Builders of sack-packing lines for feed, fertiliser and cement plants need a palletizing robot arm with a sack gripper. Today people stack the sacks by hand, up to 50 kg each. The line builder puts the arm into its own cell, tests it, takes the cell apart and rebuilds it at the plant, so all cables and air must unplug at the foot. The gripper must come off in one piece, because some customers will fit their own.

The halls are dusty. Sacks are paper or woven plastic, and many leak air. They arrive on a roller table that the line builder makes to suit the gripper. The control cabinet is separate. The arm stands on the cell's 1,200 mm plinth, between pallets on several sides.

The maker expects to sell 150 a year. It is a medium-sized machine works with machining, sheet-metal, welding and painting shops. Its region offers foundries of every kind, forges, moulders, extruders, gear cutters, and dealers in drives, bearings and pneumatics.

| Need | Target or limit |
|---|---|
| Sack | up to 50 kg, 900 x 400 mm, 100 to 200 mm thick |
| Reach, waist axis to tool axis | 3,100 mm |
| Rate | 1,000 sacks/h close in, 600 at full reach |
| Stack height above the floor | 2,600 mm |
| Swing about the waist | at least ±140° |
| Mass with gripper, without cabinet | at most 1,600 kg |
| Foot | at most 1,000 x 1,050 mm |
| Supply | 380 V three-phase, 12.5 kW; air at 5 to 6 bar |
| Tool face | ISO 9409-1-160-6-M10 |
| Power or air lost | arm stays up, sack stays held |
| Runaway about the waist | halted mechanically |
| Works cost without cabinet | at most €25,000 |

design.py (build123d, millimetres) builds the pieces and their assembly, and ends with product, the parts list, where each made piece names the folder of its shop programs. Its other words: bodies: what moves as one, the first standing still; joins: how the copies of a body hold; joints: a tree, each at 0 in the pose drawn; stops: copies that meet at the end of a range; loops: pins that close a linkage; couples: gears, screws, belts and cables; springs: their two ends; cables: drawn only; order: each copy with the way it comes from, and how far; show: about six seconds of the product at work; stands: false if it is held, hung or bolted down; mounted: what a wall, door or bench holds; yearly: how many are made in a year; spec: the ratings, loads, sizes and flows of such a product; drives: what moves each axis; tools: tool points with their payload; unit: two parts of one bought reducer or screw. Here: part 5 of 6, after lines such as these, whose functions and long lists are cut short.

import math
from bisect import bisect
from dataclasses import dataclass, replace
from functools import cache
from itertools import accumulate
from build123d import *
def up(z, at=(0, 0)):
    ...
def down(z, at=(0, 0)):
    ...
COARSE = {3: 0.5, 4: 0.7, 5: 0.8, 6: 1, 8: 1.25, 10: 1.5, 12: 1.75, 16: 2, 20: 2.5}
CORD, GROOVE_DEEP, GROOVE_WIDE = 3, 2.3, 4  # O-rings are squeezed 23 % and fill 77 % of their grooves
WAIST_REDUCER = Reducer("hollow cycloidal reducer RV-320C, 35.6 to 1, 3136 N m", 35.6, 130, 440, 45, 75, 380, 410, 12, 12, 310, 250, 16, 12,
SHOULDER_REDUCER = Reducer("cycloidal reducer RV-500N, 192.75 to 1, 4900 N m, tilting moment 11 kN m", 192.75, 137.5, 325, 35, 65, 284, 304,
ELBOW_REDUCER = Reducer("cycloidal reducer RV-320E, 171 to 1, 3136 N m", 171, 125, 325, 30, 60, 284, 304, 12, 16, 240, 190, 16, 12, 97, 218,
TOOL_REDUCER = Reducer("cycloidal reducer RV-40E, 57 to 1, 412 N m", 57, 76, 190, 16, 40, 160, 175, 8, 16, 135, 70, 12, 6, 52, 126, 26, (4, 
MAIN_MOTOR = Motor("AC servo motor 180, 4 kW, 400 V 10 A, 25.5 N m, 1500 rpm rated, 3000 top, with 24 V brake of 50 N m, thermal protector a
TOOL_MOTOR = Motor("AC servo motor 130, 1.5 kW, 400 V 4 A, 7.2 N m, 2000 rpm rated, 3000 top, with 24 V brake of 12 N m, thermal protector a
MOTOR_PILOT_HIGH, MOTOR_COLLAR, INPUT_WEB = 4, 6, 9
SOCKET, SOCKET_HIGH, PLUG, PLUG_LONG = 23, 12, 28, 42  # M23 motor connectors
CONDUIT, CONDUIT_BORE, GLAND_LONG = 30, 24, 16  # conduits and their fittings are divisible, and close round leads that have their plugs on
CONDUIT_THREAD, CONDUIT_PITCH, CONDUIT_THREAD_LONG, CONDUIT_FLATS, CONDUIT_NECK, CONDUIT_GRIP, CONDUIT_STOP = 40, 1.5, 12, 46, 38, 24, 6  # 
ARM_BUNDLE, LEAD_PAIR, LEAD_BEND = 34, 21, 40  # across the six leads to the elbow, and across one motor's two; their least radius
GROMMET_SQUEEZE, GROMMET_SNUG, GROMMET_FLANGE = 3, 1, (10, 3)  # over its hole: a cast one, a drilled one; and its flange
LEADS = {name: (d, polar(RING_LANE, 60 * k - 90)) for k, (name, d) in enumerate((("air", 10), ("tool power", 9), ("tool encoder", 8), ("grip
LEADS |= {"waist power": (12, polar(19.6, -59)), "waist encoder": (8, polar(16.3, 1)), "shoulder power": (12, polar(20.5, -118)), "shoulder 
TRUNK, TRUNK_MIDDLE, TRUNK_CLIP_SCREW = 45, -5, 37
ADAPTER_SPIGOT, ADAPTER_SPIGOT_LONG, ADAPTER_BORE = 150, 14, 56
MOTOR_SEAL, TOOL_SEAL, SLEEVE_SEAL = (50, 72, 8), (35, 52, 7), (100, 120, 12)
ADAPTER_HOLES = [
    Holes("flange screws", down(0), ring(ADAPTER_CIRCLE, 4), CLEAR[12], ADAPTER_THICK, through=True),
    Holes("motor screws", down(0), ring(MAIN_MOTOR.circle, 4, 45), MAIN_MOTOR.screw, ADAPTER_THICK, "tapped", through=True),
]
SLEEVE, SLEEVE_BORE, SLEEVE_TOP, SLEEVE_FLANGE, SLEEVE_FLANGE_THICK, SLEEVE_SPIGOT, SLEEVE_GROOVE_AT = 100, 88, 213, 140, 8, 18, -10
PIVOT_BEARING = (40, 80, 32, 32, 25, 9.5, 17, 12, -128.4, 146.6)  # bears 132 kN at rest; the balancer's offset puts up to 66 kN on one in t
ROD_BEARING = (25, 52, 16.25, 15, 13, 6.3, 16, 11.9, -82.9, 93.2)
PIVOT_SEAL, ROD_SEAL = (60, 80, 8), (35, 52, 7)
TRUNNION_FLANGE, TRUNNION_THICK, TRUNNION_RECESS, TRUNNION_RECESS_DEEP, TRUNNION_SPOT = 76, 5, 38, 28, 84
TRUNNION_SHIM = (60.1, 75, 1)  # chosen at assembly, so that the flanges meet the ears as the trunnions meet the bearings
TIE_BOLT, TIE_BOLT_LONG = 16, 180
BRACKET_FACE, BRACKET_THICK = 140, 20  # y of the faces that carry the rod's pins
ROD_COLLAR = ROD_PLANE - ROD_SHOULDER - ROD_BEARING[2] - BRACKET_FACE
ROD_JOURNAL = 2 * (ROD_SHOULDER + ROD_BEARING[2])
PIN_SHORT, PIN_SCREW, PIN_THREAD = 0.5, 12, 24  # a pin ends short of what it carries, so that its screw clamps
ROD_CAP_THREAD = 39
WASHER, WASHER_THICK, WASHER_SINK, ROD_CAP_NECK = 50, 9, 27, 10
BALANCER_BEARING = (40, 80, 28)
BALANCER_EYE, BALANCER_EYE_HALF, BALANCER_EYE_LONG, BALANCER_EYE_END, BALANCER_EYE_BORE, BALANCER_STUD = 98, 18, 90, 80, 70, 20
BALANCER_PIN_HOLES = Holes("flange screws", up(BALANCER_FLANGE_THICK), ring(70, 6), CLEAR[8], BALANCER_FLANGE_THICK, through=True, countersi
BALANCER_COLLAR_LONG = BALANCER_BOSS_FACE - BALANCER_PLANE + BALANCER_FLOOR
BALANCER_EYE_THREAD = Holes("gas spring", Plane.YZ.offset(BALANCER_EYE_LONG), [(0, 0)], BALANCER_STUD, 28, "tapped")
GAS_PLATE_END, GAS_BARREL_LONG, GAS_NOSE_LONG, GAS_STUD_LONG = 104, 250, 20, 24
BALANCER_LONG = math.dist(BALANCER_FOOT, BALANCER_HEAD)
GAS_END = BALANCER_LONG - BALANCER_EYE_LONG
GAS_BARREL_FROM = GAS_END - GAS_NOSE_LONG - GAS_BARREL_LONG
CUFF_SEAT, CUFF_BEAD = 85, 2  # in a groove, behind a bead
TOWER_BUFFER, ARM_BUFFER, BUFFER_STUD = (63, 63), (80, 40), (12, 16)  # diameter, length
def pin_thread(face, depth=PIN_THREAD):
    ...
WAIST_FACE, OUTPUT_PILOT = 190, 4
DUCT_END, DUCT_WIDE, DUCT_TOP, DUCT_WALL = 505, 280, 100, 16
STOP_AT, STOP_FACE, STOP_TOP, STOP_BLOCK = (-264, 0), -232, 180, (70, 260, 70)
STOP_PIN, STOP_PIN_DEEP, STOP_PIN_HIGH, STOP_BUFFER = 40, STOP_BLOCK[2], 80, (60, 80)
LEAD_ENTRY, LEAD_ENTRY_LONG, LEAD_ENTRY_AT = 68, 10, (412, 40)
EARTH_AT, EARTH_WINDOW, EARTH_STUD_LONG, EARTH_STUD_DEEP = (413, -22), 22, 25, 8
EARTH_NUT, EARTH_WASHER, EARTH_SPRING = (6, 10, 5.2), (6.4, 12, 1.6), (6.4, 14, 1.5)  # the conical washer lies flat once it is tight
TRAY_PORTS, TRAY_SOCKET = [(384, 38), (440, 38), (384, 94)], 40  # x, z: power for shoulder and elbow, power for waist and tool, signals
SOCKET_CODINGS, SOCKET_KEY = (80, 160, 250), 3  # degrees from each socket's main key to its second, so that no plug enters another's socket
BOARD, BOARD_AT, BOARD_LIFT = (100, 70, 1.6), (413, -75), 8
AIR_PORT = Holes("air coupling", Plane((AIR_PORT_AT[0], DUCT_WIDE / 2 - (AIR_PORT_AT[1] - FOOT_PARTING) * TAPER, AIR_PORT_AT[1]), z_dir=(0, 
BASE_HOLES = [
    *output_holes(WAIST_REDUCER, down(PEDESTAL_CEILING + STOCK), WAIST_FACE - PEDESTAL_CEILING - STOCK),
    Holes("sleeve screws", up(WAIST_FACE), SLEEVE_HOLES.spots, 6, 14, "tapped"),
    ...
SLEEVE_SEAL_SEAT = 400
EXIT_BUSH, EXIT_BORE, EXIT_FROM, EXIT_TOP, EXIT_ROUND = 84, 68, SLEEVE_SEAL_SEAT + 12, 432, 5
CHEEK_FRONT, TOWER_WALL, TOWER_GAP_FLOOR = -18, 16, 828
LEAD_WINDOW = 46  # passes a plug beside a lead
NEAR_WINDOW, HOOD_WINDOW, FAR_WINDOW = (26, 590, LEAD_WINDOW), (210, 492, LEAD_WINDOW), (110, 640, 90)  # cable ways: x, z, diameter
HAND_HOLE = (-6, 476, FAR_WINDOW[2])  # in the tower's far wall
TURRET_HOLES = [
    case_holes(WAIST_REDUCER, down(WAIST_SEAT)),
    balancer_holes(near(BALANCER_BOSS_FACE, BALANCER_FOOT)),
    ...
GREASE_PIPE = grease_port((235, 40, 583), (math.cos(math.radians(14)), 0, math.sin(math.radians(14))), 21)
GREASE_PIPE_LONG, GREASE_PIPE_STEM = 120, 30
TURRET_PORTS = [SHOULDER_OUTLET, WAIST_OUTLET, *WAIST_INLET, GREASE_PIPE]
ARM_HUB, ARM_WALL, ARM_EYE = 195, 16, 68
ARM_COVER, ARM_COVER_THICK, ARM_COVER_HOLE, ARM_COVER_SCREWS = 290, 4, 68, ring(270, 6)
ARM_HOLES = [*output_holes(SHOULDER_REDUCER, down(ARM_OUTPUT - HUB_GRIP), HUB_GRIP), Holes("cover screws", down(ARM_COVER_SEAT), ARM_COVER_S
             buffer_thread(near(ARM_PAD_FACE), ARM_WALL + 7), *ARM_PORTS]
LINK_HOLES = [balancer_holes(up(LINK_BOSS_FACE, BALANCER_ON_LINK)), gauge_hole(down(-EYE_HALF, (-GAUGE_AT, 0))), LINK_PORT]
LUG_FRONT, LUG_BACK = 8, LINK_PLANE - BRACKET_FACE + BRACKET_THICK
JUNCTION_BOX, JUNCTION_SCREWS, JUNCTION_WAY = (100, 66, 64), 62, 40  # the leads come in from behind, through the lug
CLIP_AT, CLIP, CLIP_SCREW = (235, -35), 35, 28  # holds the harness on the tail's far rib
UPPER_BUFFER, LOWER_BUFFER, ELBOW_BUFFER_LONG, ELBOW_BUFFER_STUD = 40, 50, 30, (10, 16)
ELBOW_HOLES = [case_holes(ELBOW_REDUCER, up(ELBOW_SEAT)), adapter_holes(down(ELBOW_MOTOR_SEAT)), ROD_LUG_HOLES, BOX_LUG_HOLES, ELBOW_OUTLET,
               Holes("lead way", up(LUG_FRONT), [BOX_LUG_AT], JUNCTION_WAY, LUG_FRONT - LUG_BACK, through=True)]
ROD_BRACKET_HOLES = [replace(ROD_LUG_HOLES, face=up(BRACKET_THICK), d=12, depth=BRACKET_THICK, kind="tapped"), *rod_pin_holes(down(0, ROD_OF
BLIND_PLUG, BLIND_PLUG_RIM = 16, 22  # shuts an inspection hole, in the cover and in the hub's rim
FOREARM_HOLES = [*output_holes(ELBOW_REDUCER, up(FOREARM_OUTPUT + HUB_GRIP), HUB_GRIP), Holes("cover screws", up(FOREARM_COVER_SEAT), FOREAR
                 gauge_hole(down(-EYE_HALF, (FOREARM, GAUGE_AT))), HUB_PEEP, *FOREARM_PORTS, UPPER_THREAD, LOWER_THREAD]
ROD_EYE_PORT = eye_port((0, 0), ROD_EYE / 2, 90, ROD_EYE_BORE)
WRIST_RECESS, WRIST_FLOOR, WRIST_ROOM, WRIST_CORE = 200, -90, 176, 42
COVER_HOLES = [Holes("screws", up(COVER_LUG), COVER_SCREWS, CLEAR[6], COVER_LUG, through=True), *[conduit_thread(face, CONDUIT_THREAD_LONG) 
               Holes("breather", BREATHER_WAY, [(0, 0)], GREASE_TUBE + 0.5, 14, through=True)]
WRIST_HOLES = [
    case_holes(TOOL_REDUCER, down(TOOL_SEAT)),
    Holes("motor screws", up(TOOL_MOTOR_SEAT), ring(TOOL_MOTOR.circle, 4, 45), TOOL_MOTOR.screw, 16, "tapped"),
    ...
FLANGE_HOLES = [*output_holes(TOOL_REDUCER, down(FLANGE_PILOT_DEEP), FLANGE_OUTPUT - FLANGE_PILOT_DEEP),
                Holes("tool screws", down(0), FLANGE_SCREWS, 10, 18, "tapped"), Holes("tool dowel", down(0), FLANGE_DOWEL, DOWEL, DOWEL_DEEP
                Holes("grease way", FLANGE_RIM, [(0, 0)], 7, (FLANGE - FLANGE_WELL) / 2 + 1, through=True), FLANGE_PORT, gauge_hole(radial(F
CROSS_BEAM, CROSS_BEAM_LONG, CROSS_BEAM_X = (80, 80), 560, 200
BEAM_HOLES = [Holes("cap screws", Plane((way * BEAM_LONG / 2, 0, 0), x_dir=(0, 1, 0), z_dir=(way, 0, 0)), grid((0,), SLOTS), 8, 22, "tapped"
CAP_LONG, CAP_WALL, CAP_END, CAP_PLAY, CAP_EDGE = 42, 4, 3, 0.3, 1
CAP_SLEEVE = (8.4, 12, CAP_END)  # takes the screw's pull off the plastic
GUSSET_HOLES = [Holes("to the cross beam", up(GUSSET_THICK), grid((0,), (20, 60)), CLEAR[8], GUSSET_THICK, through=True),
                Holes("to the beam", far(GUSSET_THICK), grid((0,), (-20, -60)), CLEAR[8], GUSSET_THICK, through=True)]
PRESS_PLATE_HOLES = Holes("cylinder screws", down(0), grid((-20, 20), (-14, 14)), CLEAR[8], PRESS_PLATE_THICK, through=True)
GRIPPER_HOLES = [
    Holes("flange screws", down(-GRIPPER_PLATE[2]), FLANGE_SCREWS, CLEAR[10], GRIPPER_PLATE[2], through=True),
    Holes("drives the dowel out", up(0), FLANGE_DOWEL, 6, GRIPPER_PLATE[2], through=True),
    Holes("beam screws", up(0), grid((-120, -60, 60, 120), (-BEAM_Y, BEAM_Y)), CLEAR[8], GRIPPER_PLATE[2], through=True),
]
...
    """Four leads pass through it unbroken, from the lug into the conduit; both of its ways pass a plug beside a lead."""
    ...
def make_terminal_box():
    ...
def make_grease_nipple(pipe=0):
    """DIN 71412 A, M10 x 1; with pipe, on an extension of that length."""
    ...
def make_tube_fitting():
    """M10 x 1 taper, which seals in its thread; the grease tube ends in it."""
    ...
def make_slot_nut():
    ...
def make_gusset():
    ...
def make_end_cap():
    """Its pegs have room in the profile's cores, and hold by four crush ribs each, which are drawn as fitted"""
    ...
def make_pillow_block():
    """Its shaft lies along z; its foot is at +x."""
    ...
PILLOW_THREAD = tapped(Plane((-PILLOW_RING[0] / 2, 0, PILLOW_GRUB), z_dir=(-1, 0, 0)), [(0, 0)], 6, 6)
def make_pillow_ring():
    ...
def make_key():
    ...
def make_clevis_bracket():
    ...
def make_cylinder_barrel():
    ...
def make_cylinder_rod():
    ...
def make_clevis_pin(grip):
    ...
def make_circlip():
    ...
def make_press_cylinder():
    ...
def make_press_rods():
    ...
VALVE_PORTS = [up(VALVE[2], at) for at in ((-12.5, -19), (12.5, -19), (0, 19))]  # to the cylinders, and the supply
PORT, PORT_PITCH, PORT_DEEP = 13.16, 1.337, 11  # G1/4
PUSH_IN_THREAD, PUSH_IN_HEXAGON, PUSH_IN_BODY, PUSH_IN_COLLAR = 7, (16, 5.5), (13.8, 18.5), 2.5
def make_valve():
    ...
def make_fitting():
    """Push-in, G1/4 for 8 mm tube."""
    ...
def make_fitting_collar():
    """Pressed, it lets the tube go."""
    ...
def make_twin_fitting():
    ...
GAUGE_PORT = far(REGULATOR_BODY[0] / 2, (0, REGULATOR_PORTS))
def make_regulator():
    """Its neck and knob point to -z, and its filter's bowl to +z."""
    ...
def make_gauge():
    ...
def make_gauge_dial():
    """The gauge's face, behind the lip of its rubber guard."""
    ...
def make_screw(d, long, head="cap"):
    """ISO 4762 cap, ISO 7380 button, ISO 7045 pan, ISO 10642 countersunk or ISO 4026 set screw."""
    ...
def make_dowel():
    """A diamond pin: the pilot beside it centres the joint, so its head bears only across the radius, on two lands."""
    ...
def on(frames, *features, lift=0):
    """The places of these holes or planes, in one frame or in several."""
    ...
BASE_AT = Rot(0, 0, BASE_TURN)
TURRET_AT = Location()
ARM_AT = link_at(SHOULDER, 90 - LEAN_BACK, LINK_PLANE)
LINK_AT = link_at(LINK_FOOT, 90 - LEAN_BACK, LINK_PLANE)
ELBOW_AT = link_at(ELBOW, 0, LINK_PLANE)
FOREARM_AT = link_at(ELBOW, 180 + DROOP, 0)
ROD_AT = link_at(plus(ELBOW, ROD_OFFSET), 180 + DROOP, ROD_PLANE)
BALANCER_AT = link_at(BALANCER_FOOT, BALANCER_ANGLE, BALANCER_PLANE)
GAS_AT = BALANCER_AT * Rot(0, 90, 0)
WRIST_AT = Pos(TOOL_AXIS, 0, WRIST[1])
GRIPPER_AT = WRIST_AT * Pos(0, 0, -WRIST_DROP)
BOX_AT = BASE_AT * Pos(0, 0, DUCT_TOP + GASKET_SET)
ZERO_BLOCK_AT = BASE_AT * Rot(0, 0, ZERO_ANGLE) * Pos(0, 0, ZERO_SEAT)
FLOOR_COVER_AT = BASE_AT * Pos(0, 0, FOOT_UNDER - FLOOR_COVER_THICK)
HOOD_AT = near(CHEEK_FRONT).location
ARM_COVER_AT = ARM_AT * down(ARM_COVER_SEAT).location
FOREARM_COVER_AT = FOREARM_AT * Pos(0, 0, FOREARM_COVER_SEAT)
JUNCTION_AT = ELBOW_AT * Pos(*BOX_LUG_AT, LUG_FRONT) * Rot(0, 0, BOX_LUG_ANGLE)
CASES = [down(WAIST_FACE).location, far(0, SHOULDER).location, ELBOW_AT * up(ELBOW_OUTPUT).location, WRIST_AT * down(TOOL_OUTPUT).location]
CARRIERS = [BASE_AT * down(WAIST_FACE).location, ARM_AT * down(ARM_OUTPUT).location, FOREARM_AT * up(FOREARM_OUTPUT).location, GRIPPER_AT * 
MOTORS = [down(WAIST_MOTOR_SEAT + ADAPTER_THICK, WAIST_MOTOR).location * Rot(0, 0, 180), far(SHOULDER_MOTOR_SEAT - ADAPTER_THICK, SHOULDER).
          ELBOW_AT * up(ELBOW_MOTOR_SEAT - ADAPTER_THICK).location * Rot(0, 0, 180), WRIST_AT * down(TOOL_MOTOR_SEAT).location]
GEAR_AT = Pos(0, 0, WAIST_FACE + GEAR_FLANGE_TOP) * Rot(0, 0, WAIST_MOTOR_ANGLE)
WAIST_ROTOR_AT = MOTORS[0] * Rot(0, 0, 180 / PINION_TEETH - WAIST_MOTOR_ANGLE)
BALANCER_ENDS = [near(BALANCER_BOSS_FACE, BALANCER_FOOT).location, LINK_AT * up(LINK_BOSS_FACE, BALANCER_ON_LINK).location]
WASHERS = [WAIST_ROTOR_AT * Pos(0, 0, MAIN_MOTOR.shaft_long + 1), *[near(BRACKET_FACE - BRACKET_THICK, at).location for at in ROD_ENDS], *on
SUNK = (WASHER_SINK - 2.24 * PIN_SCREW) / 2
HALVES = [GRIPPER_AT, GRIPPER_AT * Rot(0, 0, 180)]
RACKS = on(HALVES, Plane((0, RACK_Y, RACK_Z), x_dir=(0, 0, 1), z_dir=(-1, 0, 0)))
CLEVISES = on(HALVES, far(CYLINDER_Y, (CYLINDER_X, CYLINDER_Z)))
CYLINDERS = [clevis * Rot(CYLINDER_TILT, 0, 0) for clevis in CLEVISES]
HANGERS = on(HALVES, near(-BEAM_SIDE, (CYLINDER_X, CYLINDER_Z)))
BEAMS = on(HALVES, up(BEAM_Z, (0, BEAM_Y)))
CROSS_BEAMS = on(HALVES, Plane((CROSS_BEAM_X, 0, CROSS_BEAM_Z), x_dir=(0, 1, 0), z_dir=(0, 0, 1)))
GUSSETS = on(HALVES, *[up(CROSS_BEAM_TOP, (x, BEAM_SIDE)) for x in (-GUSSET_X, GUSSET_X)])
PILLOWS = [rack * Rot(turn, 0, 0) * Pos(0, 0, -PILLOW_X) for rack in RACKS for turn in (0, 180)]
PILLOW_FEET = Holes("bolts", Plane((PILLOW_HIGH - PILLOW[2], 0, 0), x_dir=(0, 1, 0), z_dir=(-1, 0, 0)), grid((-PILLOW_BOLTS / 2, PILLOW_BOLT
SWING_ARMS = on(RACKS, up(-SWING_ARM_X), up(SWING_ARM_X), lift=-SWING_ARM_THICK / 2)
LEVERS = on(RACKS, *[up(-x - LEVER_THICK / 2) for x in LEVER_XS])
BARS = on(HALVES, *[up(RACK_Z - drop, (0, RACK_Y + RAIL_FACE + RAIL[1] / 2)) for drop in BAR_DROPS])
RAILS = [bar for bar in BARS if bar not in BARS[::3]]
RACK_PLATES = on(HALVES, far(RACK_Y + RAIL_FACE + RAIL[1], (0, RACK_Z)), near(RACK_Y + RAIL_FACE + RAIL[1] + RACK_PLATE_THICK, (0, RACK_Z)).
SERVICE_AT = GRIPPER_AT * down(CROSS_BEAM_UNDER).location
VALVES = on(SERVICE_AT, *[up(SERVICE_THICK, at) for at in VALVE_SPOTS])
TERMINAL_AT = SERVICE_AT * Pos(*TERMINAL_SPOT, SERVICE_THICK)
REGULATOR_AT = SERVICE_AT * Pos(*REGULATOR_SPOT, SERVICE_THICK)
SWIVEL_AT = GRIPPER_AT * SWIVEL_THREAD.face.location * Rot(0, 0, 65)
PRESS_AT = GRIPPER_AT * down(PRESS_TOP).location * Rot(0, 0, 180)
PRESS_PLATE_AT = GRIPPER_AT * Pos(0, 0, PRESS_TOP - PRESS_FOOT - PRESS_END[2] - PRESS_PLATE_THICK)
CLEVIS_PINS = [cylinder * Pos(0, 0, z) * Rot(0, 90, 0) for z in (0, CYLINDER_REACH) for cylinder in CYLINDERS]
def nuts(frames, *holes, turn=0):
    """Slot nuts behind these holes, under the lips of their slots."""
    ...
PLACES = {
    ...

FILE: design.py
    "Pin washer": WASHERS,
    "Washer screw": on(WASHERS, up(WASHER_THICK - SUNK)),
    "Balancer pin": BALANCER_ENDS,
    "Balancer pin screw": on(BALANCER_ENDS, BALANCER_PIN_HOLES),
    "Balancer eye": [BALANCER_AT, BALANCER_AT * Pos(BALANCER_LONG, 0, 0) * Rot(0, 0, 180)],
    "Balancer outer ring": on(BALANCER_ENDS, up(BALANCER_COLLAR_LONG)),
    "Balancer inner ring": on(BALANCER_ENDS, up(BALANCER_COLLAR_LONG)),
    "Bellows clip": on(GAS_AT, up(GAS_PLATE_END), up(GAS_BARREL_FROM + CUFF_BEAD)),
    "Flange screw": on(GRIPPER_AT, GRIPPER_HOLES[0]),
    "Beam screw": on(GRIPPER_AT, GRIPPER_HOLES[2]),
    "Press cylinder screw": on(GRIPPER_AT, PRESS_BRACKET_HOLES[0]),

    "Press bracket screw": on(GRIPPER_AT, *PRESS_BRACKET_HOLES[1:]),
    "Press plate screw": on(PRESS_PLATE_AT, PRESS_PLATE_HOLES),
    "Beam": BEAMS,
    "Cross beam": CROSS_BEAMS,
    "Beam cap": on(BEAMS, *[holes.face for holes in BEAM_HOLES]),
    "Cap sleeve": on(BEAMS, *BEAM_HOLES),
    "Beam cap screw": on(BEAMS, *BEAM_HOLES, lift=CAP_END),
    "Cross beam cap": on(CROSS_BEAMS, *[Plane((way * CROSS_BEAM_LONG / 2, 0, 0), x_dir=(0, 1, 0), z_dir=(way, 0, 0)) for way in (1, -1)]),
    "Beam nut": nuts([GRIPPER_AT], GRIPPER_HOLES[2], *PRESS_BRACKET_HOLES[1:]) + nuts(GUSSETS, GUSSET_HOLES[1]) + nuts(HANGERS, HANGER_HOLES[0]),
    "Cross beam nut": nuts(GUSSETS, GUSSET_HOLES[0], turn=90) + nuts(PILLOWS, PILLOW_FEET) + nuts([SERVICE_AT], SERVICE_HOLES[0], BOX_PLATE_HOLES[0], turn=90),
    "Gusset": GUSSETS,
    "Gusset screw": on(GUSSETS, *GUSSET_HOLES),
    "Cylinder hanger": HANGERS,
    "Hanger screw": on(HANGERS, HANGER_HOLES[0]),
    "Clevis screw": on(CLEVISES, CLEVIS_HOLES),
    "Clevis bracket": CLEVISES,
    "Cylinder barrel": CYLINDERS,
    "Cylinder rod": CYLINDERS,
    "Bracket pin": CLEVIS_PINS[:2],
    "Lever pin": CLEVIS_PINS[2:],
    "Circlip": on(CLEVIS_PINS[:2], up(CLEVIS_WIDE / 2 + 0.15)) + on(CLEVIS_PINS[2:], up(LEVER_PAIR / 2 + 0.15)),
    "Pillow block": PILLOWS,
    "Pillow ring": PILLOWS,
    "Pillow grub screw": on(PILLOWS, PILLOW_THREAD, lift=(RACK_SHAFT - PILLOW_RING[0]) / 2 + 6),
    "Pillow washer": on(PILLOWS, PILLOW_FEET),
    "Pillow screw": on(PILLOWS, PILLOW_FEET, lift=PILLOW_WASHER[2]),
    "Rack shaft": RACKS,
    "Key": on(RACKS, *[up(z) for z in KEY_SEATS]),
    "Swing arm": SWING_ARMS,
    "Lever": LEVERS,
    "Arm set screw": on(SWING_ARMS, SWING_ARM_HOLES[1], lift=KEY_REACH + 12 - SWING_ARM_HUB),
    "Lever set screw": on(LEVERS, LEVER_HOLES[2], lift=RACK_SHAFT / 2 + 12 - LEVER[0][2]),
    "Finger rail": RAILS,
    "Tie bar": BARS[::3],
    "Rack plate": RACK_PLATES,
    "Rail screw": on(BARS, RAIL_HOLES[1], lift=RACK_PLATE_THICK),
    "Rack plate screw": on(RAILS, RAIL_HOLES[2], lift=RACK_PLATE_THICK),
    "Finger": on(HALVES, *[up(RACK_Z - RAIL_DROPS[0], (x, RACK_Y + RAIL_FACE)) for x in FINGER_XS]),
    "Finger screw": on(RAILS, RAIL_HOLES[0]),
    "Service plate screw": on(SERVICE_AT, SERVICE_HOLES[0], BOX_PLATE_HOLES[0]),
    "Terminal box screw": on(SERVICE_AT, BOX_PLATE_HOLES[1]),
    "Regulator nut": on(REGULATOR_AT, down(-SERVICE_THICK)),
    "Gauge": on(REGULATOR_AT, GAUGE_PORT),
    "Gauge dial": on(REGULATOR_AT, GAUGE_PORT),
    "Valve": VALVES,
    "Twin fitting": on(VALVES[0], *VALVE_PORTS[:2]),
    "Check fitting": on(VALVES[0], VALVE_PORTS[2]),
    "Check collar": on(VALVES[0], VALVE_PORTS[2]),
    "Air fitting": on(VALVES[1], *VALVE_PORTS),
    "Air collar": on(VALVES[1], *VALVE_PORTS),
    "Valve screw": on(VALVES, *[up(VALVE[2], (x, 0)) for x in VALVE_SCREWS]),
}


def placed(name, piece):
    return [place * piece for place in PLACES[name]]


if __name__ == "__main__":
    assembly = Compound(children=[
        BASE_AT * make_base(),  # Base-1
        TURRET_AT * make_turret(),  # Turret-1
        *placed("Fork pocket", make_fork_pocket()),  # Fork pocket
        *placed("Pocket screw", make_screw(16, 60)),  # Pocket screw
        BASE_AT * make_stop_block(),  # Stop block-1
        *placed("Stop block screw", make_screw(20, 100)),  # Stop block screw
        BASE_AT * Pos(*STOP_AT, STOP_TOP) * make_stop_pin(),  # Stop pin-1
        BASE_AT * Pos(*STOP_AT, STOP_TOP) * make_ring(STOP_PIN - 0.5, *STOP_BUFFER, 1),  # Stop buffer-1
        ZERO_BLOCK_AT * make_zero_block(),  # Zero block-1
        *placed("Zero block screw", make_screw(8, 25, "countersunk")),  # Zero block screw
        FLOOR_COVER_AT * make_floor_cover(),  # Floor cover-1
        *placed("Floor cover screw", make_screw(5, 10, "button")),  # Floor cover screw
        BASE_AT * Pos(0, 0, WAIST_FACE) * make_cable_sleeve(),  # Cable sleeve-1
        *placed("Sleeve screw", make_screw(6, 20)),  # Sleeve screw
        BASE_AT * Pos(0, 0, WAIST_FACE) * make_sleeve_liner(),  # Sleeve liner-1
        BASE_AT * Pos(0, 0, DUCT_TOP) * make_box_gasket(),  # Box gasket-1
        BOX_AT * make_connector_tray(),  # Connector tray-1
        *placed("Tray screw", make_screw(6, 12, "button")),  # Tray screw
        *placed("Earth lug", make_earth_lug()),  # Earth lug
        *placed("Earth stud", make_screw(6, EARTH_STUD_LONG, "set")),  # Earth stud
        *placed("Earth nut", make_nut(*EARTH_NUT)),  # Earth nut
        *placed("Earth washer", make_ring(*EARTH_WASHER)),  # Earth washer
        *placed("Earth spring washer", make_ring(*EARTH_SPRING)),  # Earth spring washer
        BOX_AT * make_connector_hood(),  # Connector hood-1
        *placed("Connector hood screw", make_screw(6, 12, "button")),  # Connector hood screw
        *placed("Hood tape", make_hood_tape()),  # Hood tape
        *placed("Lead entry", make_grommet(LEAD_ENTRY, LEAD_ENTRY_LONG, *[(d, (a, -b)) for name, (d, (a, b)) in LEADS.items() if name != "air"])),  # Lead entry
        *placed("Standoff", make_ring(3, 4.2, BOARD_LIFT)),  # Standoff
        BOX_AT * Pos(*BOARD_AT, BOARD_LIFT) * make_battery_board(),  # Battery board-1
        *placed("Board screw", make_screw(3, 6, "pan")),  # Board screw
        *placed("Cabinet socket", make_bulkhead(TRAY_SOCKET, SOCKET_CODINGS[0])),  # Cabinet socket
        *placed("Waist socket", make_bulkhead(TRAY_SOCKET, SOCKET_CODINGS[1])),  # Waist socket
        *placed("Signal socket", make_bulkhead(TRAY_SOCKET, SOCKET_CODINGS[2])),  # Signal socket
        *placed("Socket nut", make_nut(TRAY_SOCKET, 46, 5)),  # Socket nut
        on(BASE_AT, AIR_PORT)[0] * make_bulkhead(AIR_PORT.d),  # Air coupling-1
        *placed("Tower buffer", make_buffer(*TOWER_BUFFER)),  # Tower buffer
        down(SLEEVE_SEAL_SEAT).location * make_lip_seal(*SLEEVE_SEAL),  # Sleeve seal-1
        Pos(0, 0, EXIT_FROM) * make_exit_bush(),  # Exit bush-1
        *placed("Trunk clip", make_harness_clip(TRUNK, TRUNK_CLIP_SCREW)),  # Trunk clip
        *placed("Trunk clip screw", make_screw(6, 12, "button")),  # Trunk clip screw
        *placed("Hand hole grommet", make_grommet(HAND_HOLE[2] + 2, TOWER_WALL)),  # Hand hole grommet
        CASES[0] * make_reducer_case(WAIST_REDUCER),  # Waist reducer case-1
        CARRIERS[0] * make_reducer_carrier(WAIST_REDUCER),  # Waist reducer carrier-1
        CASES[0] * make_waist_input(),  # Waist reducer input-1
        *placed("Waist case screw", make_screw(12, 50)),  # Waist case screw
        *placed("Waist output screw", make_screw(16, 55)),  # Waist output screw
        *placed("Dowel", make_dowel()),  # Dowel
        GEAR_AT * make_waist_gear(),  # Waist gear-1
        *placed("Gear screw", make_screw(8, 25)),  # Gear screw
        WAIST_ROTOR_AT * make_waist_pinion(),  # Waist pinion-1
        *placed("Motor adapter", make_motor_adapter()),  # Motor adapter
        *placed("Motor seal", make_lip_seal(*MOTOR_SEAL)),  # Motor seal
        *placed("Adapter O-ring", make_o_ring(ADAPTER_SPIGOT - 2)),  # Adapter O-ring
        *placed("Sleeve O-ring", make_o_ring(SLEEVE - 2)),  # Sleeve O-ring
        *placed("Carrier O-ring", make_o_ring(WAIST_REDUCER.output_seal)),  # Carrier O-ring
        *placed("Flange O-ring", make_o_ring(TOOL_REDUCER.output_seal)),  # Flange O-ring
        *placed("Waist O-ring", make_o_ring(WAIST_REDUCER.pilot - 2)),  # Waist O-ring
        *placed("Shoulder O-ring", make_o_ring(SHOULDER_REDUCER.pilot - 2)),  # Shoulder O-ring
        *placed("Elbow O-ring", make_o_ring(ELBOW_REDUCER.pilot - 2)),  # Elbow O-ring
        *placed("Tool O-ring", make_o_ring(TOOL_REDUCER.pilot - 2)),  # Tool O-ring
        *placed("Adapter screw", make_screw(12, 45)),  # Adapter screw
        *placed("Motor stator", make_stator(MAIN_MOTOR)),  # Motor stator
        *placed("Motor rotor", make_rotor(MAIN_MOTOR)),  # Motor rotor
        *placed("Motor brake", make_brake(MAIN_MOTOR)),  # Motor brake
        *placed("Motor encoder", make_encoder(MAIN_MOTOR)),  # Motor encoder
        *placed("Motor plug", make_plug(SOCKET, PLUG, PLUG_LONG)),  # Motor plug
        *placed("Motor screw", make_screw(12, 40)),  # Motor screw
        *placed("Input gear screw", make_screw(12, 30)),  # Input gear screw
        *placed("Grease nipple", make_grease_nipple()),  # Grease nipple
        *placed("Grease plug", make_screw(10, 8, "set")),  # Grease plug
        *placed("Tube fitting", make_tube_fitting()),  # Tube fitting
        on(TURRET_AT, GREASE_PIPE)[0] * make_grease_nipple(GREASE_PIPE_LONG),  # Grease pipe-1
        HOOD_AT * make_cable_hood(),  # Cable hood-1
        *placed("Cable hood screw", make_screw(5, 65)),  # Cable hood screw
        CASES[1] * make_reducer_case(SHOULDER_REDUCER),  # Shoulder reducer case-1
        CARRIERS[1] * make_reducer_carrier(SHOULDER_REDUCER, MAIN_MOTOR),  # Shoulder reducer carrier-1
        MOTORS[1] * make_input_gear(SHOULDER_REDUCER, MAIN_MOTOR),  # Shoulder input gear-1
        *placed("Shoulder case screw", make_screw(12, 50)),  # Shoulder case screw
        *placed("Shoulder output screw", make_screw(16, 55)),  # Shoulder output screw
        *placed("Arm buffer", make_buffer(*ARM_BUFFER)),  # Arm buffer
        ARM_COVER_AT * make_arm_cover(),  # Arm cover-1
        *placed("Arm cover screw", make_screw(6, 16, "button")),  # Arm cover screw
        *placed("Trunnion", make_trunnion()),  # Trunnion
        *placed("Trunnion cap", make_plug_cap(TRUNNION_RECESS, TRUNNION_RECESS + 8)),  # Trunnion cap
        *placed("Pivot cup", make_cup(PIVOT_BEARING)),  # Pivot cup
        *placed("Pivot cone", make_cone(PIVOT_BEARING)),  # Pivot cone
        *placed("Pivot seal", make_lip_seal(*PIVOT_SEAL)),  # Pivot seal
        *placed("Tie bolt", make_screw(TIE_BOLT, TIE_BOLT_LONG)),  # Tie bolt
        *placed("Tie nut", make_lock_nut(TIE_BOLT, 24, 14.8)),  # Tie nut
        *placed("Pivot spacer", make_pivot_spacer()),  # Pivot spacer
        *placed("Trunnion shim", make_ring(*TRUNNION_SHIM)),  # Trunnion shim
        CASES[2] * make_reducer_case(ELBOW_REDUCER),  # Elbow reducer case-1
        CARRIERS[2] * make_reducer_carrier(ELBOW_REDUCER, MAIN_MOTOR),  # Elbow reducer carrier-1
        MOTORS[2] * make_input_gear(ELBOW_REDUCER, MAIN_MOTOR),  # Elbow input gear-1
        *placed("Elbow case screw", make_screw(12, 50)),  # Elbow case screw
        *placed("Hub ring", make_hub_ring()),  # Hub ring
        *placed("Elbow output screw", make_screw(16, 55)),  # Elbow output screw
        ELBOW_AT * Pos(0, 0, LUG_BACK - BRACKET_THICK) * make_rod_bracket(),  # Rod bracket-1
        *placed("Bracket screw", make_screw(12, 55)),  # Bracket screw
        JUNCTION_AT * make_junction_box(),  # Junction box-1
        *placed("Junction box screw", make_screw(6, 50)),  # Junction box screw
        *placed("Junction grommet", make_grommet(JUNCTION_WAY, 16, (CONDUIT_BORE, (0, 0)), squeeze=GROMMET_SNUG)),  # Junction grommet
        *placed("Harness clip", make_harness_clip(CLIP, CLIP_SCREW)),  # Harness clip
        *placed("Clip screw", make_screw(6, 12, "button")),  # Clip screw
        *placed("Upper buffer", make_buffer(UPPER_BUFFER, ELBOW_BUFFER_LONG, ELBOW_BUFFER_STUD)),  # Upper buffer
        *placed("Lower buffer", make_buffer(LOWER_BUFFER, ELBOW_BUFFER_LONG, ELBOW_BUFFER_STUD)),  # Lower buffer
        FOREARM_COVER_AT * make_forearm_cover(),  # Forearm cover-1
        *placed("Forearm cover screw", make_screw(6, 12, "button")),  # Forearm cover screw
        *placed("Blind plug", make_plug_cap(BLIND_PLUG, BLIND_PLUG_RIM)),  # Blind plug
        ROD_AT * make_rod_tube(),  # Rod tube-1
        *placed("Rod eye", make_rod_eye()),  # Rod eye
        *placed("Rod pin", make_rod_pin()),  # Rod pin
        *placed("Rod pin screw", make_screw(6, 20, "countersunk")),  # Rod pin screw
        *placed("Rod cup", make_cup(ROD_BEARING)),  # Rod cup
        *placed("Rod cone", make_cone(ROD_BEARING)),  # Rod cone
        *placed("Rod seal", make_lip_seal(*ROD_SEAL)),  # Rod seal
        *placed("Rod spacer", make_rod_spacer()),  # Rod spacer
        *placed("Rod cap", make_rod_cap()),  # Rod cap
        *placed("Rod cap screw", make_screw(PIN_SCREW, 55, "countersunk")),  # Rod cap screw
        *placed("Pin washer", make_pin_washer()),  # Pin washer
        *placed("Washer screw", make_screw(PIN_SCREW, 30, "countersunk")),  # Washer screw
        *placed("Balancer pin", make_balancer_pin()),  # Balancer pin
        *placed("Balancer pin screw", make_screw(8, 25, "countersunk")),  # Balancer pin screw
        *placed("Balancer eye", make_balancer_eye()),  # Balancer eye
        *placed("Balancer outer ring", make_ring(52.1, *BALANCER_BEARING[1:], 0.8)),  # Balancer outer ring
        *placed("Balancer inner ring", make_ring(BALANCER_BEARING[0], 52, BALANCER_BEARING[2], 0.8)),  # Balancer inner ring
        GAS_AT * make_gas_rod(),  # Gas spring rod-1
        GAS_AT * make_gas_barrel(),  # Gas spring barrel-1
        GAS_AT * make_bellows(),  # Bellows-1
        *placed("Bellows clip", make_bellows_clip()),  # Bellows clip
        *placed("Wrist cover screw", make_screw(6, 25)),  # Wrist cover screw
        *placed("Conduit fitting", make_conduit_fitting()),  # Conduit fitting
        *placed("Lead grommet", make_grommet(LEAD_WINDOW, TOWER_WALL, (LEAD_PAIR, (0, 0)), flanged=False)),  # Lead grommet
        *placed("Tower grommet", make_grommet(FAR_WINDOW[2] + 2, TOWER_WALL, (ARM_BUNDLE, (0, 0)))),  # Tower grommet
        *placed("Arm grommet", make_grommet(ARM_COVER_HOLE, ARM_WALL, (ARM_BUNDLE, (0, 0)))),  # Arm grommet
        CASES[3] * make_reducer_case(TOOL_REDUCER),  # Tool reducer case-1
        CARRIERS[3] * make_reducer_carrier(TOOL_REDUCER, TOOL_MOTOR),  # Tool reducer carrier-1
        MOTORS[3] * make_input_gear(TOOL_REDUCER, TOOL_MOTOR),  # Tool input gear-1
        *placed("Tool case screw", make_screw(8, 40)),  # Tool case screw
        *placed("Tool output screw", make_screw(12, 35)),  # Tool output screw
        MOTORS[3] * make_stator(TOOL_MOTOR),  # Tool motor stator-1
        MOTORS[3] * make_rotor(TOOL_MOTOR),  # Tool motor rotor-1
        MOTORS[3] * make_brake(TOOL_MOTOR),  # Tool motor brake-1
        MOTORS[3] * make_encoder(TOOL_MOTOR),  # Tool motor encoder-1
        *placed("Tool motor screw", make_screw(8, 25)),  # Tool motor screw
        MOTORS[3] * Pos(0, 0, TOOL_MOTOR.shaft_long + 1 + INPUT_WEB) * make_screw(8, 25),  # Tool gear screw-1
        WRIST_AT * down(WRIST_FLOOR + 9).location * make_lip_seal(*TOOL_SEAL),  # Tool motor seal-1
        GRIPPER_AT * make_tool_flange(),  # Tool flange-1
        GRIPPER_AT * make_gripper_plate(),  # Gripper plate-1
        *placed("Flange screw", make_screw(10, 30)),  # Flange screw
        *placed("Beam screw", make_screw(8, 25, "button")),  # Beam screw
        SWIVEL_AT * make_conduit_swivel(),  # Conduit swivel-1
        GRIPPER_AT * make_press_bracket(),  # Press bracket-1
        *placed("Press bracket screw", make_screw(8, 16, "button")),  # Press bracket screw
        PRESS_AT * make_press_cylinder(),  # Press cylinder-1
        PRESS_AT * make_press_rods(),  # Press rods-1
        *placed("Press cylinder screw", make_screw(8, 20)),  # Press cylinder screw
        PRESS_PLATE_AT * make_press_plate(),  # Press plate-1
        *placed("Press plate screw", make_screw(8, 12, "button")),  # Press plate screw
        *placed("Beam", make_beam()),  # Beam
        *placed("Beam cap", make_beam_cap()),  # Beam cap
        *placed("Cap sleeve", make_ring(*CAP_SLEEVE)),  # Cap sleeve
        *placed("Beam cap screw", make_screw(8, 20, "button")),  # Beam cap screw
        *placed("Beam nut", make_slot_nut()),  # Beam nut
        *placed("Cross beam", make_cross_beam()),  # Cross beam
        *placed("Cross beam cap", make_end_cap()),  # Cross beam cap

        *placed("Cross beam nut", make_slot_nut()),  # Cross beam nut
        *placed("Gusset", make_gusset()),  # Gusset
        *placed("Gusset screw", make_screw(8, 16, "button")),  # Gusset screw
        *placed("Cylinder hanger", make_cylinder_hanger()),  # Cylinder hanger
        *placed("Hanger screw", make_screw(8, 25, "button")),  # Hanger screw
        *placed("Clevis screw", make_screw(10, 25)),  # Clevis screw
        *placed("Clevis bracket", make_clevis_bracket()),  # Clevis bracket
        *placed("Cylinder barrel", make_cylinder_barrel()),  # Cylinder barrel
        *placed("Cylinder rod", make_cylinder_rod()),  # Cylinder rod
        *placed("Bracket pin", make_clevis_pin(CLEVIS_WIDE)),  # Bracket pin
        *placed("Lever pin", make_clevis_pin(LEVER_PAIR)),  # Lever pin
        *placed("Circlip", make_circlip()),  # Circlip
        *placed("Pillow block", make_pillow_block()),  # Pillow block
        *placed("Pillow ring", make_pillow_ring()),  # Pillow ring
        *placed("Pillow grub screw", make_screw(6, 6, "set")),  # Pillow grub screw
        *placed("Pillow washer", make_ring(*PILLOW_WASHER)),  # Pillow washer
        *placed("Pillow screw", make_screw(8, 30)),  # Pillow screw
        *placed("Rack shaft", make_rack_shaft()),  # Rack shaft
        *placed("Key", make_key()),  # Key
        *placed("Swing arm", make_swing_arm()),  # Swing arm
        *placed("Lever", make_lever()),  # Lever
        *placed("Arm set screw", make_screw(6, 12, "set")),  # Arm set screw
        *placed("Lever set screw", make_screw(6, 12, "set")),  # Lever set screw
        *placed("Finger rail", make_finger_rail()),  # Finger rail
        *placed("Tie bar", make_tie_bar()),  # Tie bar
        *placed("Rack plate", make_rack_plate()),  # Rack plate
        *placed("Rail screw", make_screw(8, 40, "button")),  # Rail screw
        *placed("Rack plate screw", make_screw(6, 30, "button")),  # Rack plate screw
        *placed("Finger", make_finger()),  # Finger
        *placed("Finger screw", make_screw(6, 25, "button")),  # Finger screw
        SERVICE_AT * make_service_plate(),  # Service plate-1
        SERVICE_AT * make_box_plate(),  # Box plate-1
        *placed("Service plate screw", make_screw(8, 20, "button")),  # Service plate screw
        TERMINAL_AT * make_terminal_box(),  # Terminal box-1
        *placed("Terminal box screw", make_screw(6, 20, "button")),  # Terminal box screw
        REGULATOR_AT * make_regulator(),  # Regulator-1
        *placed("Regulator nut", make_nut(REGULATOR_NECK[0], *REGULATOR_NUT)),  # Regulator nut
        *placed("Gauge", make_gauge()),  # Gauge
        *placed("Gauge dial", make_gauge_dial()),  # Gauge dial
        *placed("Valve", make_valve()),  # Valve
        *placed("Valve screw", make_screw(4, 30)),  # Valve screw
        *placed("Twin fitting", make_twin_fitting()),  # Twin fitting
        *placed("Check fitting", make_fitting()),  # Check fitting
        *placed("Check collar", make_fitting_collar()),  # Check collar
        *placed("Air fitting", make_fitting()),  # Air fitting
        *placed("Air collar", make_fitting_collar()),  # Air collar
        ARM_AT * make_lower_arm(),  # Lower arm-1
        LINK_AT * make_rear_link(),  # Rear link-1
        ELBOW_AT * make_elbow_housing(),  # Elbow housing-1
        FOREARM_AT * make_forearm(),  # Forearm-1
        WRIST_AT * make_wrist_housing(),  # Wrist housing-1
        WRIST_AT * make_wrist_cover(),  # Wrist cover-1
    ])


# ---------------------------------------------------------------- the product

def every(*names):
    return [f"{name}-{k + 1}" for name in names for k in range(len(PLACES.get(name, [0])))]


def some(names, *numbers):
    return [f"{name}-{k}" for name in names.split(", ") for k in numbers]


def half(side, *names):
    """Of these pieces, the copies in the gripper's far (0) or near (1) half."""
    return [copy for name in names for count in [len(PLACES[name]) // 2] for copy in every(name)[side * count:(side + 1) * count]]


def xyz(point):
    return [round(v, 3) for v in Vector(point.position if isinstance(point, Location) else point)]


def side(at, y=0):
    return xyz((at[0], y, at[1]))


def thread(face, start, end, d, pitch=0, male=False):
    return {"male": male, "d": d, "pitch": pitch or COARSE[d], "from": xyz(face.offset(start).origin), "to": xyz(face.offset(end).origin)}


def threads(*features):
    return [thread(Plane(place), 0, -holes.depth, holes.d, holes.pitch) for holes in features if holes.kind == "tapped" for place in holes.places()]


def made(name, material, finish, *features):
    return {name: {"folder": name.lower().replace(" ", "_"), "material": material, "finish": finish} | ({"threads": threads(*features)} if threads(*features) else {})}


def bought(name, sold_as, material, finish, grams, *screw_threads):
    return {name: {"bought": sold_as, "material": material, "finish": finish, "grams": round(grams, 1)} | ({"threads": list(screw_threads)} if screw_threads else {})}


def reducer_parts(axis, reducer, third, *its_threads):
    case, carrier, pinion = (1000 * kg for kg in reducer.kilograms)
    return (bought(f"{axis} reducer case", reducer.name, "hardened steel", "blackened steel", case)
            | bought(f"{axis} reducer carrier", reducer.name, "hardened steel", "ground steel", carrier, *threads(output_threads(reducer)))
            | bought(f"{axis} {third}", reducer.name, "hardened steel", "ground steel", pinion, *its_threads))


def motor_parts(name, motor):
    stator, rotor, brake, encoder = (1000 * kg for kg in motor.kilograms)
    return (bought(f"{name} stator", motor.name, "electrical steel and copper", BLACK, stator)
            | bought(f"{name} rotor", motor.name, "steel", "bright steel", rotor, thread(up(motor.shaft_long), 0, -2.25 * motor.end_screw, motor.end_screw))
            | bought(f"{name} brake", motor.name, "steel", MOTOR_GREY, brake, *[thread(face, 0, SOCKET_HIGH, SOCKET, 1, True) for face in motor_sockets(motor)])
            | bought(f"{name} encoder", motor.name, "aluminium", MOTOR_GREY, encoder))


def lip_seal(name, size, grams):
    return bought(name, "rotary shaft seal {} x {} x {}, type A, nbr".format(*size), "rubber", "black rubber", grams)


def spigot_ring(name, inside):
    return bought(name, f"O-ring {inside} x {CORD}, NBR 70", "rubber NBR", "black rubber", 0.027 * (inside + CORD))


def buffer(name, size, grams, stud=BUFFER_STUD, hardness=""):
    return bought(name, "polyurethane crash buffer {} x {} with stud M{}".format(*size, stud[0]) + hardness, "TPU", "#e4e1d6 rubber", grams, thread(up(0), 0, -stud[1], stud[0], male=True))


def grommet(name, bundle, hole, grams):
    return bought(name, f"split rubber grommet for a bundle of {bundle}, hole {hole}", "rubber NBR", "black rubber", grams)


WHITE, BLACK, MOTOR_GREY, ALUMINIUM = "#ecece8 paint", "black paint", "#6c6f80 paint", "anodised aluminium"
# Cap screws are class 12.9, the others 10.9; every screw, stud and set screw but the earth's goes in with thread locker, and the tie nuts lock themselves.
STANDARD = {
    "ISO4762 M16x180": "Tie bolt", "ISO7040 M16": "Tie nut", "ISO4762 M16x60": "Pocket screw", "ISO4762 M16x55": "Waist output screw, Shoulder output screw, Elbow output screw",
    "ISO4762 M12x55": "Bracket screw", "ISO4762 M12x50": "Waist case screw, Shoulder case screw, Elbow case screw", "ISO4762 M12x45": "Adapter screw",
    "ISO4762 M12x40": "Motor screw", "ISO4762 M12x35": "Tool output screw", "ISO4762 M12x30": "Input gear screw", "ISO4762 M10x30": "Flange screw",
    "ISO4762 M8x40": "Tool case screw", "ISO4762 M8x30": "Pillow screw", "ISO4762 M8x25": "Gear screw, Tool motor screw, Tool gear screw", "ISO4762 M8x20": "Press cylinder screw",
    "ISO4762 M6x50": "Junction box screw", "ISO4762 M6x20": "Sleeve screw", "ISO4762 M6x25": "Wrist cover screw", "ISO4762 M5x65": "Cable hood screw", "ISO4762 M4x30": "Valve screw",
    "ISO10642 M12x55": "Rod cap screw", "ISO10642 M12x30": "Washer screw", "ISO10642 M8x25": "Balancer pin screw, Zero block screw",
    "ISO7380 M8x40": "Rail screw", "ISO7380 M6x30": "Rack plate screw", "ISO7380 M8x25": "Beam screw, Hanger screw", "ISO7380 M8x20": "Beam cap screw, Service plate screw",
    "ISO7380 M8x16": "Gusset screw, Press bracket screw", "ISO7380 M8x12": "Press plate screw", "ISO7380 M6x25": "Finger screw", "ISO7380 M6x20": "Terminal box screw", "ISO7380 M6x16": "Arm cover screw",
    "ISO7380 M6x12": "Forearm cover screw, Tray screw, Connector hood screw, Clip screw, Trunk clip screw", "ISO7045 M3x6": "Board screw", "STANDOFF M3x8": "Standoff",
    "ISO4026 M6x12": "Arm set screw, Lever set screw", "ISO4026 M6x6": "Pillow grub screw", "ORING 215x3": "Carrier O-ring", "ORING 123x3": "Flange O-ring",
    "ISO4026 M6x25": "Earth stud", "ISO4032 M6": "Earth nut", "ISO7089 M6": "Earth washer", "ISO4762 M20x100": "Stop block screw", "ISO4762 M10x25": "Clevis screw",
    "ISO10642 M6x20": "Rod pin screw", "ISO7380 M5x10": "Floor cover screw",
}
BLACKENED = ("Pocket screw", "Adapter screw", "Motor screw", "Cable hood screw", "Beam cap screw", "Gusset screw", "Hanger screw", "Clevis screw")
PIVOT_BEARING_NAME, ROD_BEARING_NAME = "taper roller bearing 33208, 40 x 80 x 32", "taper roller bearing 30205, 25 x 52 x 16.25"
BALANCER_BEARING_NAME = "sealed spherical roller bearing BS2-2208-2RS, 40 x 80 x 28"
POWER_SOCKET_NAME = "bulkhead power socket M40, coding {}, IP67, 6 poles of 630 V 40 A, 4 poles for brakes, and earth on its shell"
GAS_SPRING_NAME = "nitrogen gas spring, rod 45, stroke 125, 16 kN extended and 24 kN at 100 of its stroke, with studs M20 and bellows"
PILLOW_NAME = "pillow block P206 with sealed insert for shaft 30"
CYLINDER_NAME = "ISO 21287 air cylinder 80 x 70, rod 40 longer, cushioned, magnetic piston, 3010 N at 6 bar, with rear eye MP4, rod eye, flow controls and end switches"
PRESS_NAME = "guided air cylinder 32 x 200, 480 N at 6 bar, with flow controls and end switches"
GAUGE_NAME = "pressure gauge 63 in a rubber guard, 0 to 10 bar, back entry G1/8"
FITTING_NAME, CHECK_NAME = "push-in pneumatic fitting G1/4, 8 mm tube, straight, 10 bar", "push-in non-return fitting G1/4, 8 mm tube, 10 bar"
NIPPLE_THREAD, FITTING_SCREW = thread(up(0), 0, -5.5, 10, 1, True), thread(up(0), 0, -PUSH_IN_THREAD, PORT, PORT_PITCH, True)
SOCKET_SCREW, CONDUIT_SCREW = thread(up(0), 0, -14, TRAY_SOCKET, 1.5, True), thread(up(0), 0, -CONDUIT_THREAD_LONG, CONDUIT_THREAD, CONDUIT_PITCH, True)

PIECES = (
    made("Base", "cast iron", WHITE, *BASE_HOLES) | made("Fork pocket", "ductile iron", BLACK) | made("Stop block", "steel C45", WHITE) | made("Stop pin", "structural steel S355", "blackened steel")
    | made("Zero block", "steel C45", "#c9b56a zinc steel") | made("Floor cover", "steel DC01", "zinc steel") | made("Cable sleeve", "mild steel S235", "blackened steel")
    | made("Sleeve liner", "acetal (POM)", "white plastic") | made("Box gasket", "rubber EPDM", "black rubber") | made("Connector tray", "steel DC01", WHITE)
    | made("Connector hood", "steel DC01", WHITE) | made("Battery board", "FR4", "green") | made("Turret", "ductile iron", WHITE, *TURRET_HOLES, *TURRET_PORTS)
    | made("Exit bush", "acetal (POM)", "white plastic") | made("Waist gear", "case-hardening steel 16MnCr5", "bright steel") | made("Waist pinion", "case-hardening steel 16MnCr5", "bright steel")
    | made("Motor adapter", "aluminium 6061-T6", "#1a1a1c anodised aluminium", *ADAPTER_HOLES) | made("Cable hood", "aluminium A356", BLACK) | made("Lower arm", "ductile iron", WHITE, *ARM_HOLES)
    | made("Arm cover", "mild steel S235", WHITE) | made("Rear link", "ductile iron", WHITE, *LINK_HOLES) | made("Trunnion", "alloy steel 42CrMo4", WHITE)
    | made("Pivot spacer", "steel C45", "bright steel") | made("Elbow housing", "ductile iron", WHITE, *ELBOW_HOLES) | made("Hub ring", "structural steel S355", "blackened steel")
    | made("Rod bracket", "structural steel S355", WHITE, *ROD_BRACKET_HOLES) | made("Forearm", "aluminium A356", WHITE, *FOREARM_HOLES) | made("Forearm cover", "aluminium 1050-H14", WHITE)
    | made("Rod tube", "structural steel S355", WHITE) | made("Rod eye", "structural steel S355", WHITE, ROD_EYE_PORT)
    | made("Rod pin", "alloy steel 42CrMo4", "ground steel", pin_thread(up(ROD_COLLAR + ROD_JOURNAL - PIN_SHORT), ROD_CAP_THREAD), pin_thread(down(PIN_SHORT - BRACKET_THICK)))
    | made("Rod spacer", "steel C45", "bright steel") | made("Rod cap", "steel C45", WHITE) | made("Pin washer", "steel C45", WHITE)
    | made("Balancer pin", "alloy steel 42CrMo4", "ground steel", pin_thread(up(BALANCER_COLLAR_LONG + BALANCER_BEARING[2] - PIN_SHORT)))
    | made("Balancer eye", "structural steel S355", WHITE, BALANCER_EYE_THREAD) | made("Wrist housing", "aluminium A356", WHITE, *WRIST_HOLES)
    | made("Wrist cover", "aluminium A356", "#101012 paint", *COVER_HOLES) | made("Tool flange", "steel C45", WHITE, *FLANGE_HOLES)
    | made("Gripper plate", "aluminium 6061-T6", ALUMINIUM, SWIVEL_THREAD) | made("Press bracket", "mild steel S235", "zinc steel") | made("Press plate", "stainless steel 304", "stainless steel")
    | made("Beam", "aluminium 6063-T6", ALUMINIUM, *BEAM_HOLES) | made("Beam cap", "acetal (POM)", "black plastic") | made("Cross beam", "aluminium 6063-T6", ALUMINIUM)
    | made("Cylinder hanger", "aluminium 6061-T6", ALUMINIUM, *HANGER_HOLES) | made("Rack shaft", "steel C45", "chrome") | made("Swing arm", "aluminium 6061-T6", ALUMINIUM, *SWING_ARM_HOLES)
    | made("Lever", "structural steel S355", "blackened steel", *LEVER_HOLES) | made("Finger rail", "aluminium 6061-T6", "#9a9d9f anodised aluminium")
    | made("Tie bar", "aluminium 6061-T6", ALUMINIUM) | made("Rack plate", "aluminium 5052-H32", ALUMINIUM) | made("Finger", "stainless steel 304", "stainless steel", FINGER_HOLES)
    | made("Service plate", "aluminium 5052-H32", ALUMINIUM, *SERVICE_HOLES) | made("Box plate", "aluminium 5052-H32", ALUMINIUM)
    | {name: {"bought": size} | ({} if name in BLACKENED or "ISO" not in size else {"finish": "zinc steel"}) for size, names in STANDARD.items() for name in names.split(", ")}
    | reducer_parts("Waist", WAIST_REDUCER, "reducer input", *threads(WAIST_INPUT_THREADS)) | reducer_parts("Shoulder", SHOULDER_REDUCER, "input gear")
    | reducer_parts("Elbow", ELBOW_REDUCER, "input gear") | reducer_parts("Tool", TOOL_REDUCER, "input gear") | motor_parts("Motor", MAIN_MOTOR) | motor_parts("Tool motor", TOOL_MOTOR)
    | lip_seal("Sleeve seal", SLEEVE_SEAL, 85) | lip_seal("Motor seal", MOTOR_SEAL, 37) | lip_seal("Tool motor seal", TOOL_SEAL, 18) | lip_seal("Pivot seal", PIVOT_SEAL, 39) | lip_seal("Rod seal", ROD_SEAL, 18)
    | spigot_ring("Waist O-ring", 368) | spigot_ring("Shoulder O-ring", 272) | spigot_ring("Elbow O-ring", 272) | spigot_ring("Tool O-ring", 152) | spigot_ring("Adapter O-ring", 142) | spigot_ring("Sleeve O-ring", 93)
    | buffer("Tower buffer", TOWER_BUFFER, 240) | buffer("Arm buffer", ARM_BUFFER, 250) | bought("Stop buffer", "polyurethane sleeve 60 x 80, 90 Shore A, for a pin of 40", "TPU", "#e4e1d6 rubber", 152)
    | buffer("Upper buffer", (UPPER_BUFFER, ELBOW_BUFFER_LONG), 75, ELBOW_BUFFER_STUD, ", 95 Shore A") | buffer("Lower buffer", (LOWER_BUFFER, ELBOW_BUFFER_LONG), 115, ELBOW_BUFFER_STUD, ", 95 Shore A")
    | bought("Pivot cup", PIVOT_BEARING_NAME, "bearing steel 100Cr6", "ground steel", 240) | bought("Pivot cone", PIVOT_BEARING_NAME, "bearing steel 100Cr6", "ground steel", 480)
    | bought("Rod cup", ROD_BEARING_NAME, "bearing steel 100Cr6", "ground steel", 50) | bought("Rod cone", ROD_BEARING_NAME, "bearing steel 100Cr6", "ground steel", 100)
    | bought("Balancer outer ring", BALANCER_BEARING_NAME, "bearing steel 100Cr6", "blackened steel", 430) | bought("Balancer inner ring", BALANCER_BEARING_NAME, "bearing steel 100Cr6", "ground steel", 160)
    | bought("Gas spring rod", GAS_SPRING_NAME, "steel", WHITE, 5500, thread(up(BALANCER_EYE_LONG), 0, -GAS_STUD_LONG, BALANCER_STUD, male=True))
    | bought("Gas spring barrel", GAS_SPRING_NAME, "steel", BLACK, 7500, thread(up(GAS_END), 0, GAS_STUD_LONG, BALANCER_STUD, male=True))
    | bought("Bellows", GAS_SPRING_NAME, "rubber CR", "black rubber", 190) | bought("Bellows clip", GAS_SPRING_NAME, "stainless steel and rubber", "stainless steel", 45)
    | bought("Motor plug", "keyed motor plug M23, 630 V 30 A", "zinc", "nickel", 110, thread(up(0), 0, SOCKET_HIGH, SOCKET, 1))
    | bought("Cabinet socket", POWER_SOCKET_NAME.format("A"), "zinc", "nickel", 260, SOCKET_SCREW) | bought("Waist socket", POWER_SOCKET_NAME.format("B"), "zinc", "nickel", 260, SOCKET_SCREW)
    | bought("Signal socket", "shielded bulkhead signal socket M40, coding C, IP67, 55 poles, 60 V 5 A", "zinc", "nickel", 240, SOCKET_SCREW)
    | bought("Earth lug", "tubular cable lug 6 mm2, M6, with a palm of 12", "copper, tinned", "tin", 2.8) | bought("Earth spring washer", "conical spring washer DIN 6796 for M6, 6.4 x 14 x 1.5", "spring steel", "zinc steel", 1.4)
    | bought("Socket nut", "lock nut M40 x 1.5", "brass", "nickel", 24, thread(up(0), 0, 5, TRAY_SOCKET, 1.5))
    | bought("Air coupling", "bulkhead push-in coupling for 10 mm tube, M20 x 1.5, 10 bar", "brass", "nickel", 70, thread(up(0), 0, -14, 20, 1.5, True))
    | bought("Hood tape", "self-adhesive closed-cell foam tape 12 x 3", "foam", "black rubber", 2)
    | bought("Lead entry", "split rubber cable entry with strain relief, for nine leads, hole 68, IP65", "rubber NBR", "black rubber", 50)
    | bought("Junction box", "die-cast pull-through box 100 x 66 x 64, IP65, with a rear entry of 40 and a hub M40 x 1.5", "aluminium", WHITE, 520, *threads(JUNCTION_THREADS, JUNCTION_WAY_OUT))
    | bought("Terminal box", "die-cast terminal box 140 x 100 x 90, IP65, with terminals, air manifold and eleven glands", "aluminium", "#85816f paint", 1000, *threads(TERMINAL_THREADS))
    | bought("Grease nipple", "cone-headed grease nipple M10 x 1", "zinc steel", "zinc steel", 6.1, NIPPLE_THREAD)
    | bought("Grease pipe", "grease nipple on an extension M10x1 x 120, with a stem for 6 mm tube", "zinc steel", "zinc steel", 80, NIPPLE_THREAD)
    | bought("Grease plug", "taper screw plug DIN906 M10x1, steel, hexagon socket 5", "mild steel", "zinc steel", 4, thread(up(0), 0, -8, 10, 1, True))
    | bought("Tube fitting", "tube fitting M10 x 1 taper, for 6 mm grease tube", "brass", "nickel", 8, thread(up(0), 0, -8, 10, 1, True))
    | bought("Beam nut", "T-slot nut for profile, slot 8, M8, steel", "mild steel", "zinc steel", 12.6, thread(up(0), 1.2, -6.4, 8))
    | bought("Cross beam nut", "T-slot nut for profile, slot 8, M8, steel", "mild steel", "zinc steel", 12.6, thread(up(0), 1.2, -6.4, 8))
    | bought("Conduit fitting", "divisible locking fitting M40 x 1.5 for a corrugated conduit of 30", "PA6", "black plastic", 38, CONDUIT_SCREW)
    | bought("Conduit swivel", "divisible swivelling elbow M40 x 1.5 for a corrugated conduit of 30", "PA6", "black plastic", 80, CONDUIT_SCREW)
    | bought("Harness clip", "rubber-lined P-clip for a bundle of 35, 15 wide, M6", "mild steel", "zinc steel", 24) | bought("Blind plug", "ribbed push-in plug for a hole of 16", "TPE", "#55575a plastic", 1)
    | bought("Trunk clip", "rubber-lined P-clip for a bundle of 45, 15 wide, M6", "mild steel", "zinc steel", 29) | bought("Hand hole grommet", "blind rubber grommet, hole 92", "rubber NBR", "black rubber", 160)
    | grommet("Tower grommet", ARM_BUNDLE, FAR_WINDOW[2] + 2, 140) | grommet("Arm grommet", ARM_BUNDLE, ARM_COVER_HOLE, 75)
    | grommet("Lead grommet", LEAD_PAIR, LEAD_WINDOW, 30) | grommet("Junction grommet", CONDUIT_BORE, JUNCTION_WAY, 25)
    | bought("Trunnion cap", "ribbed push-in plug for a bore of 38", "TPE", "#ecece8 plastic", 5)
    | bought("Trunnion shim", "shim ring DIN 988, 60 x 75 x 1", "mild steel", "bright steel", 12.4)
    | bought("Gusset", "die-cast gusset 40 x 80 x 80 for profile, slot 8", "aluminium", BLACK, 150) | bought("Cross beam cap", "end cap 80 x 80 for profile, slot 8", "PA6-GF30", "black plastic", 34)
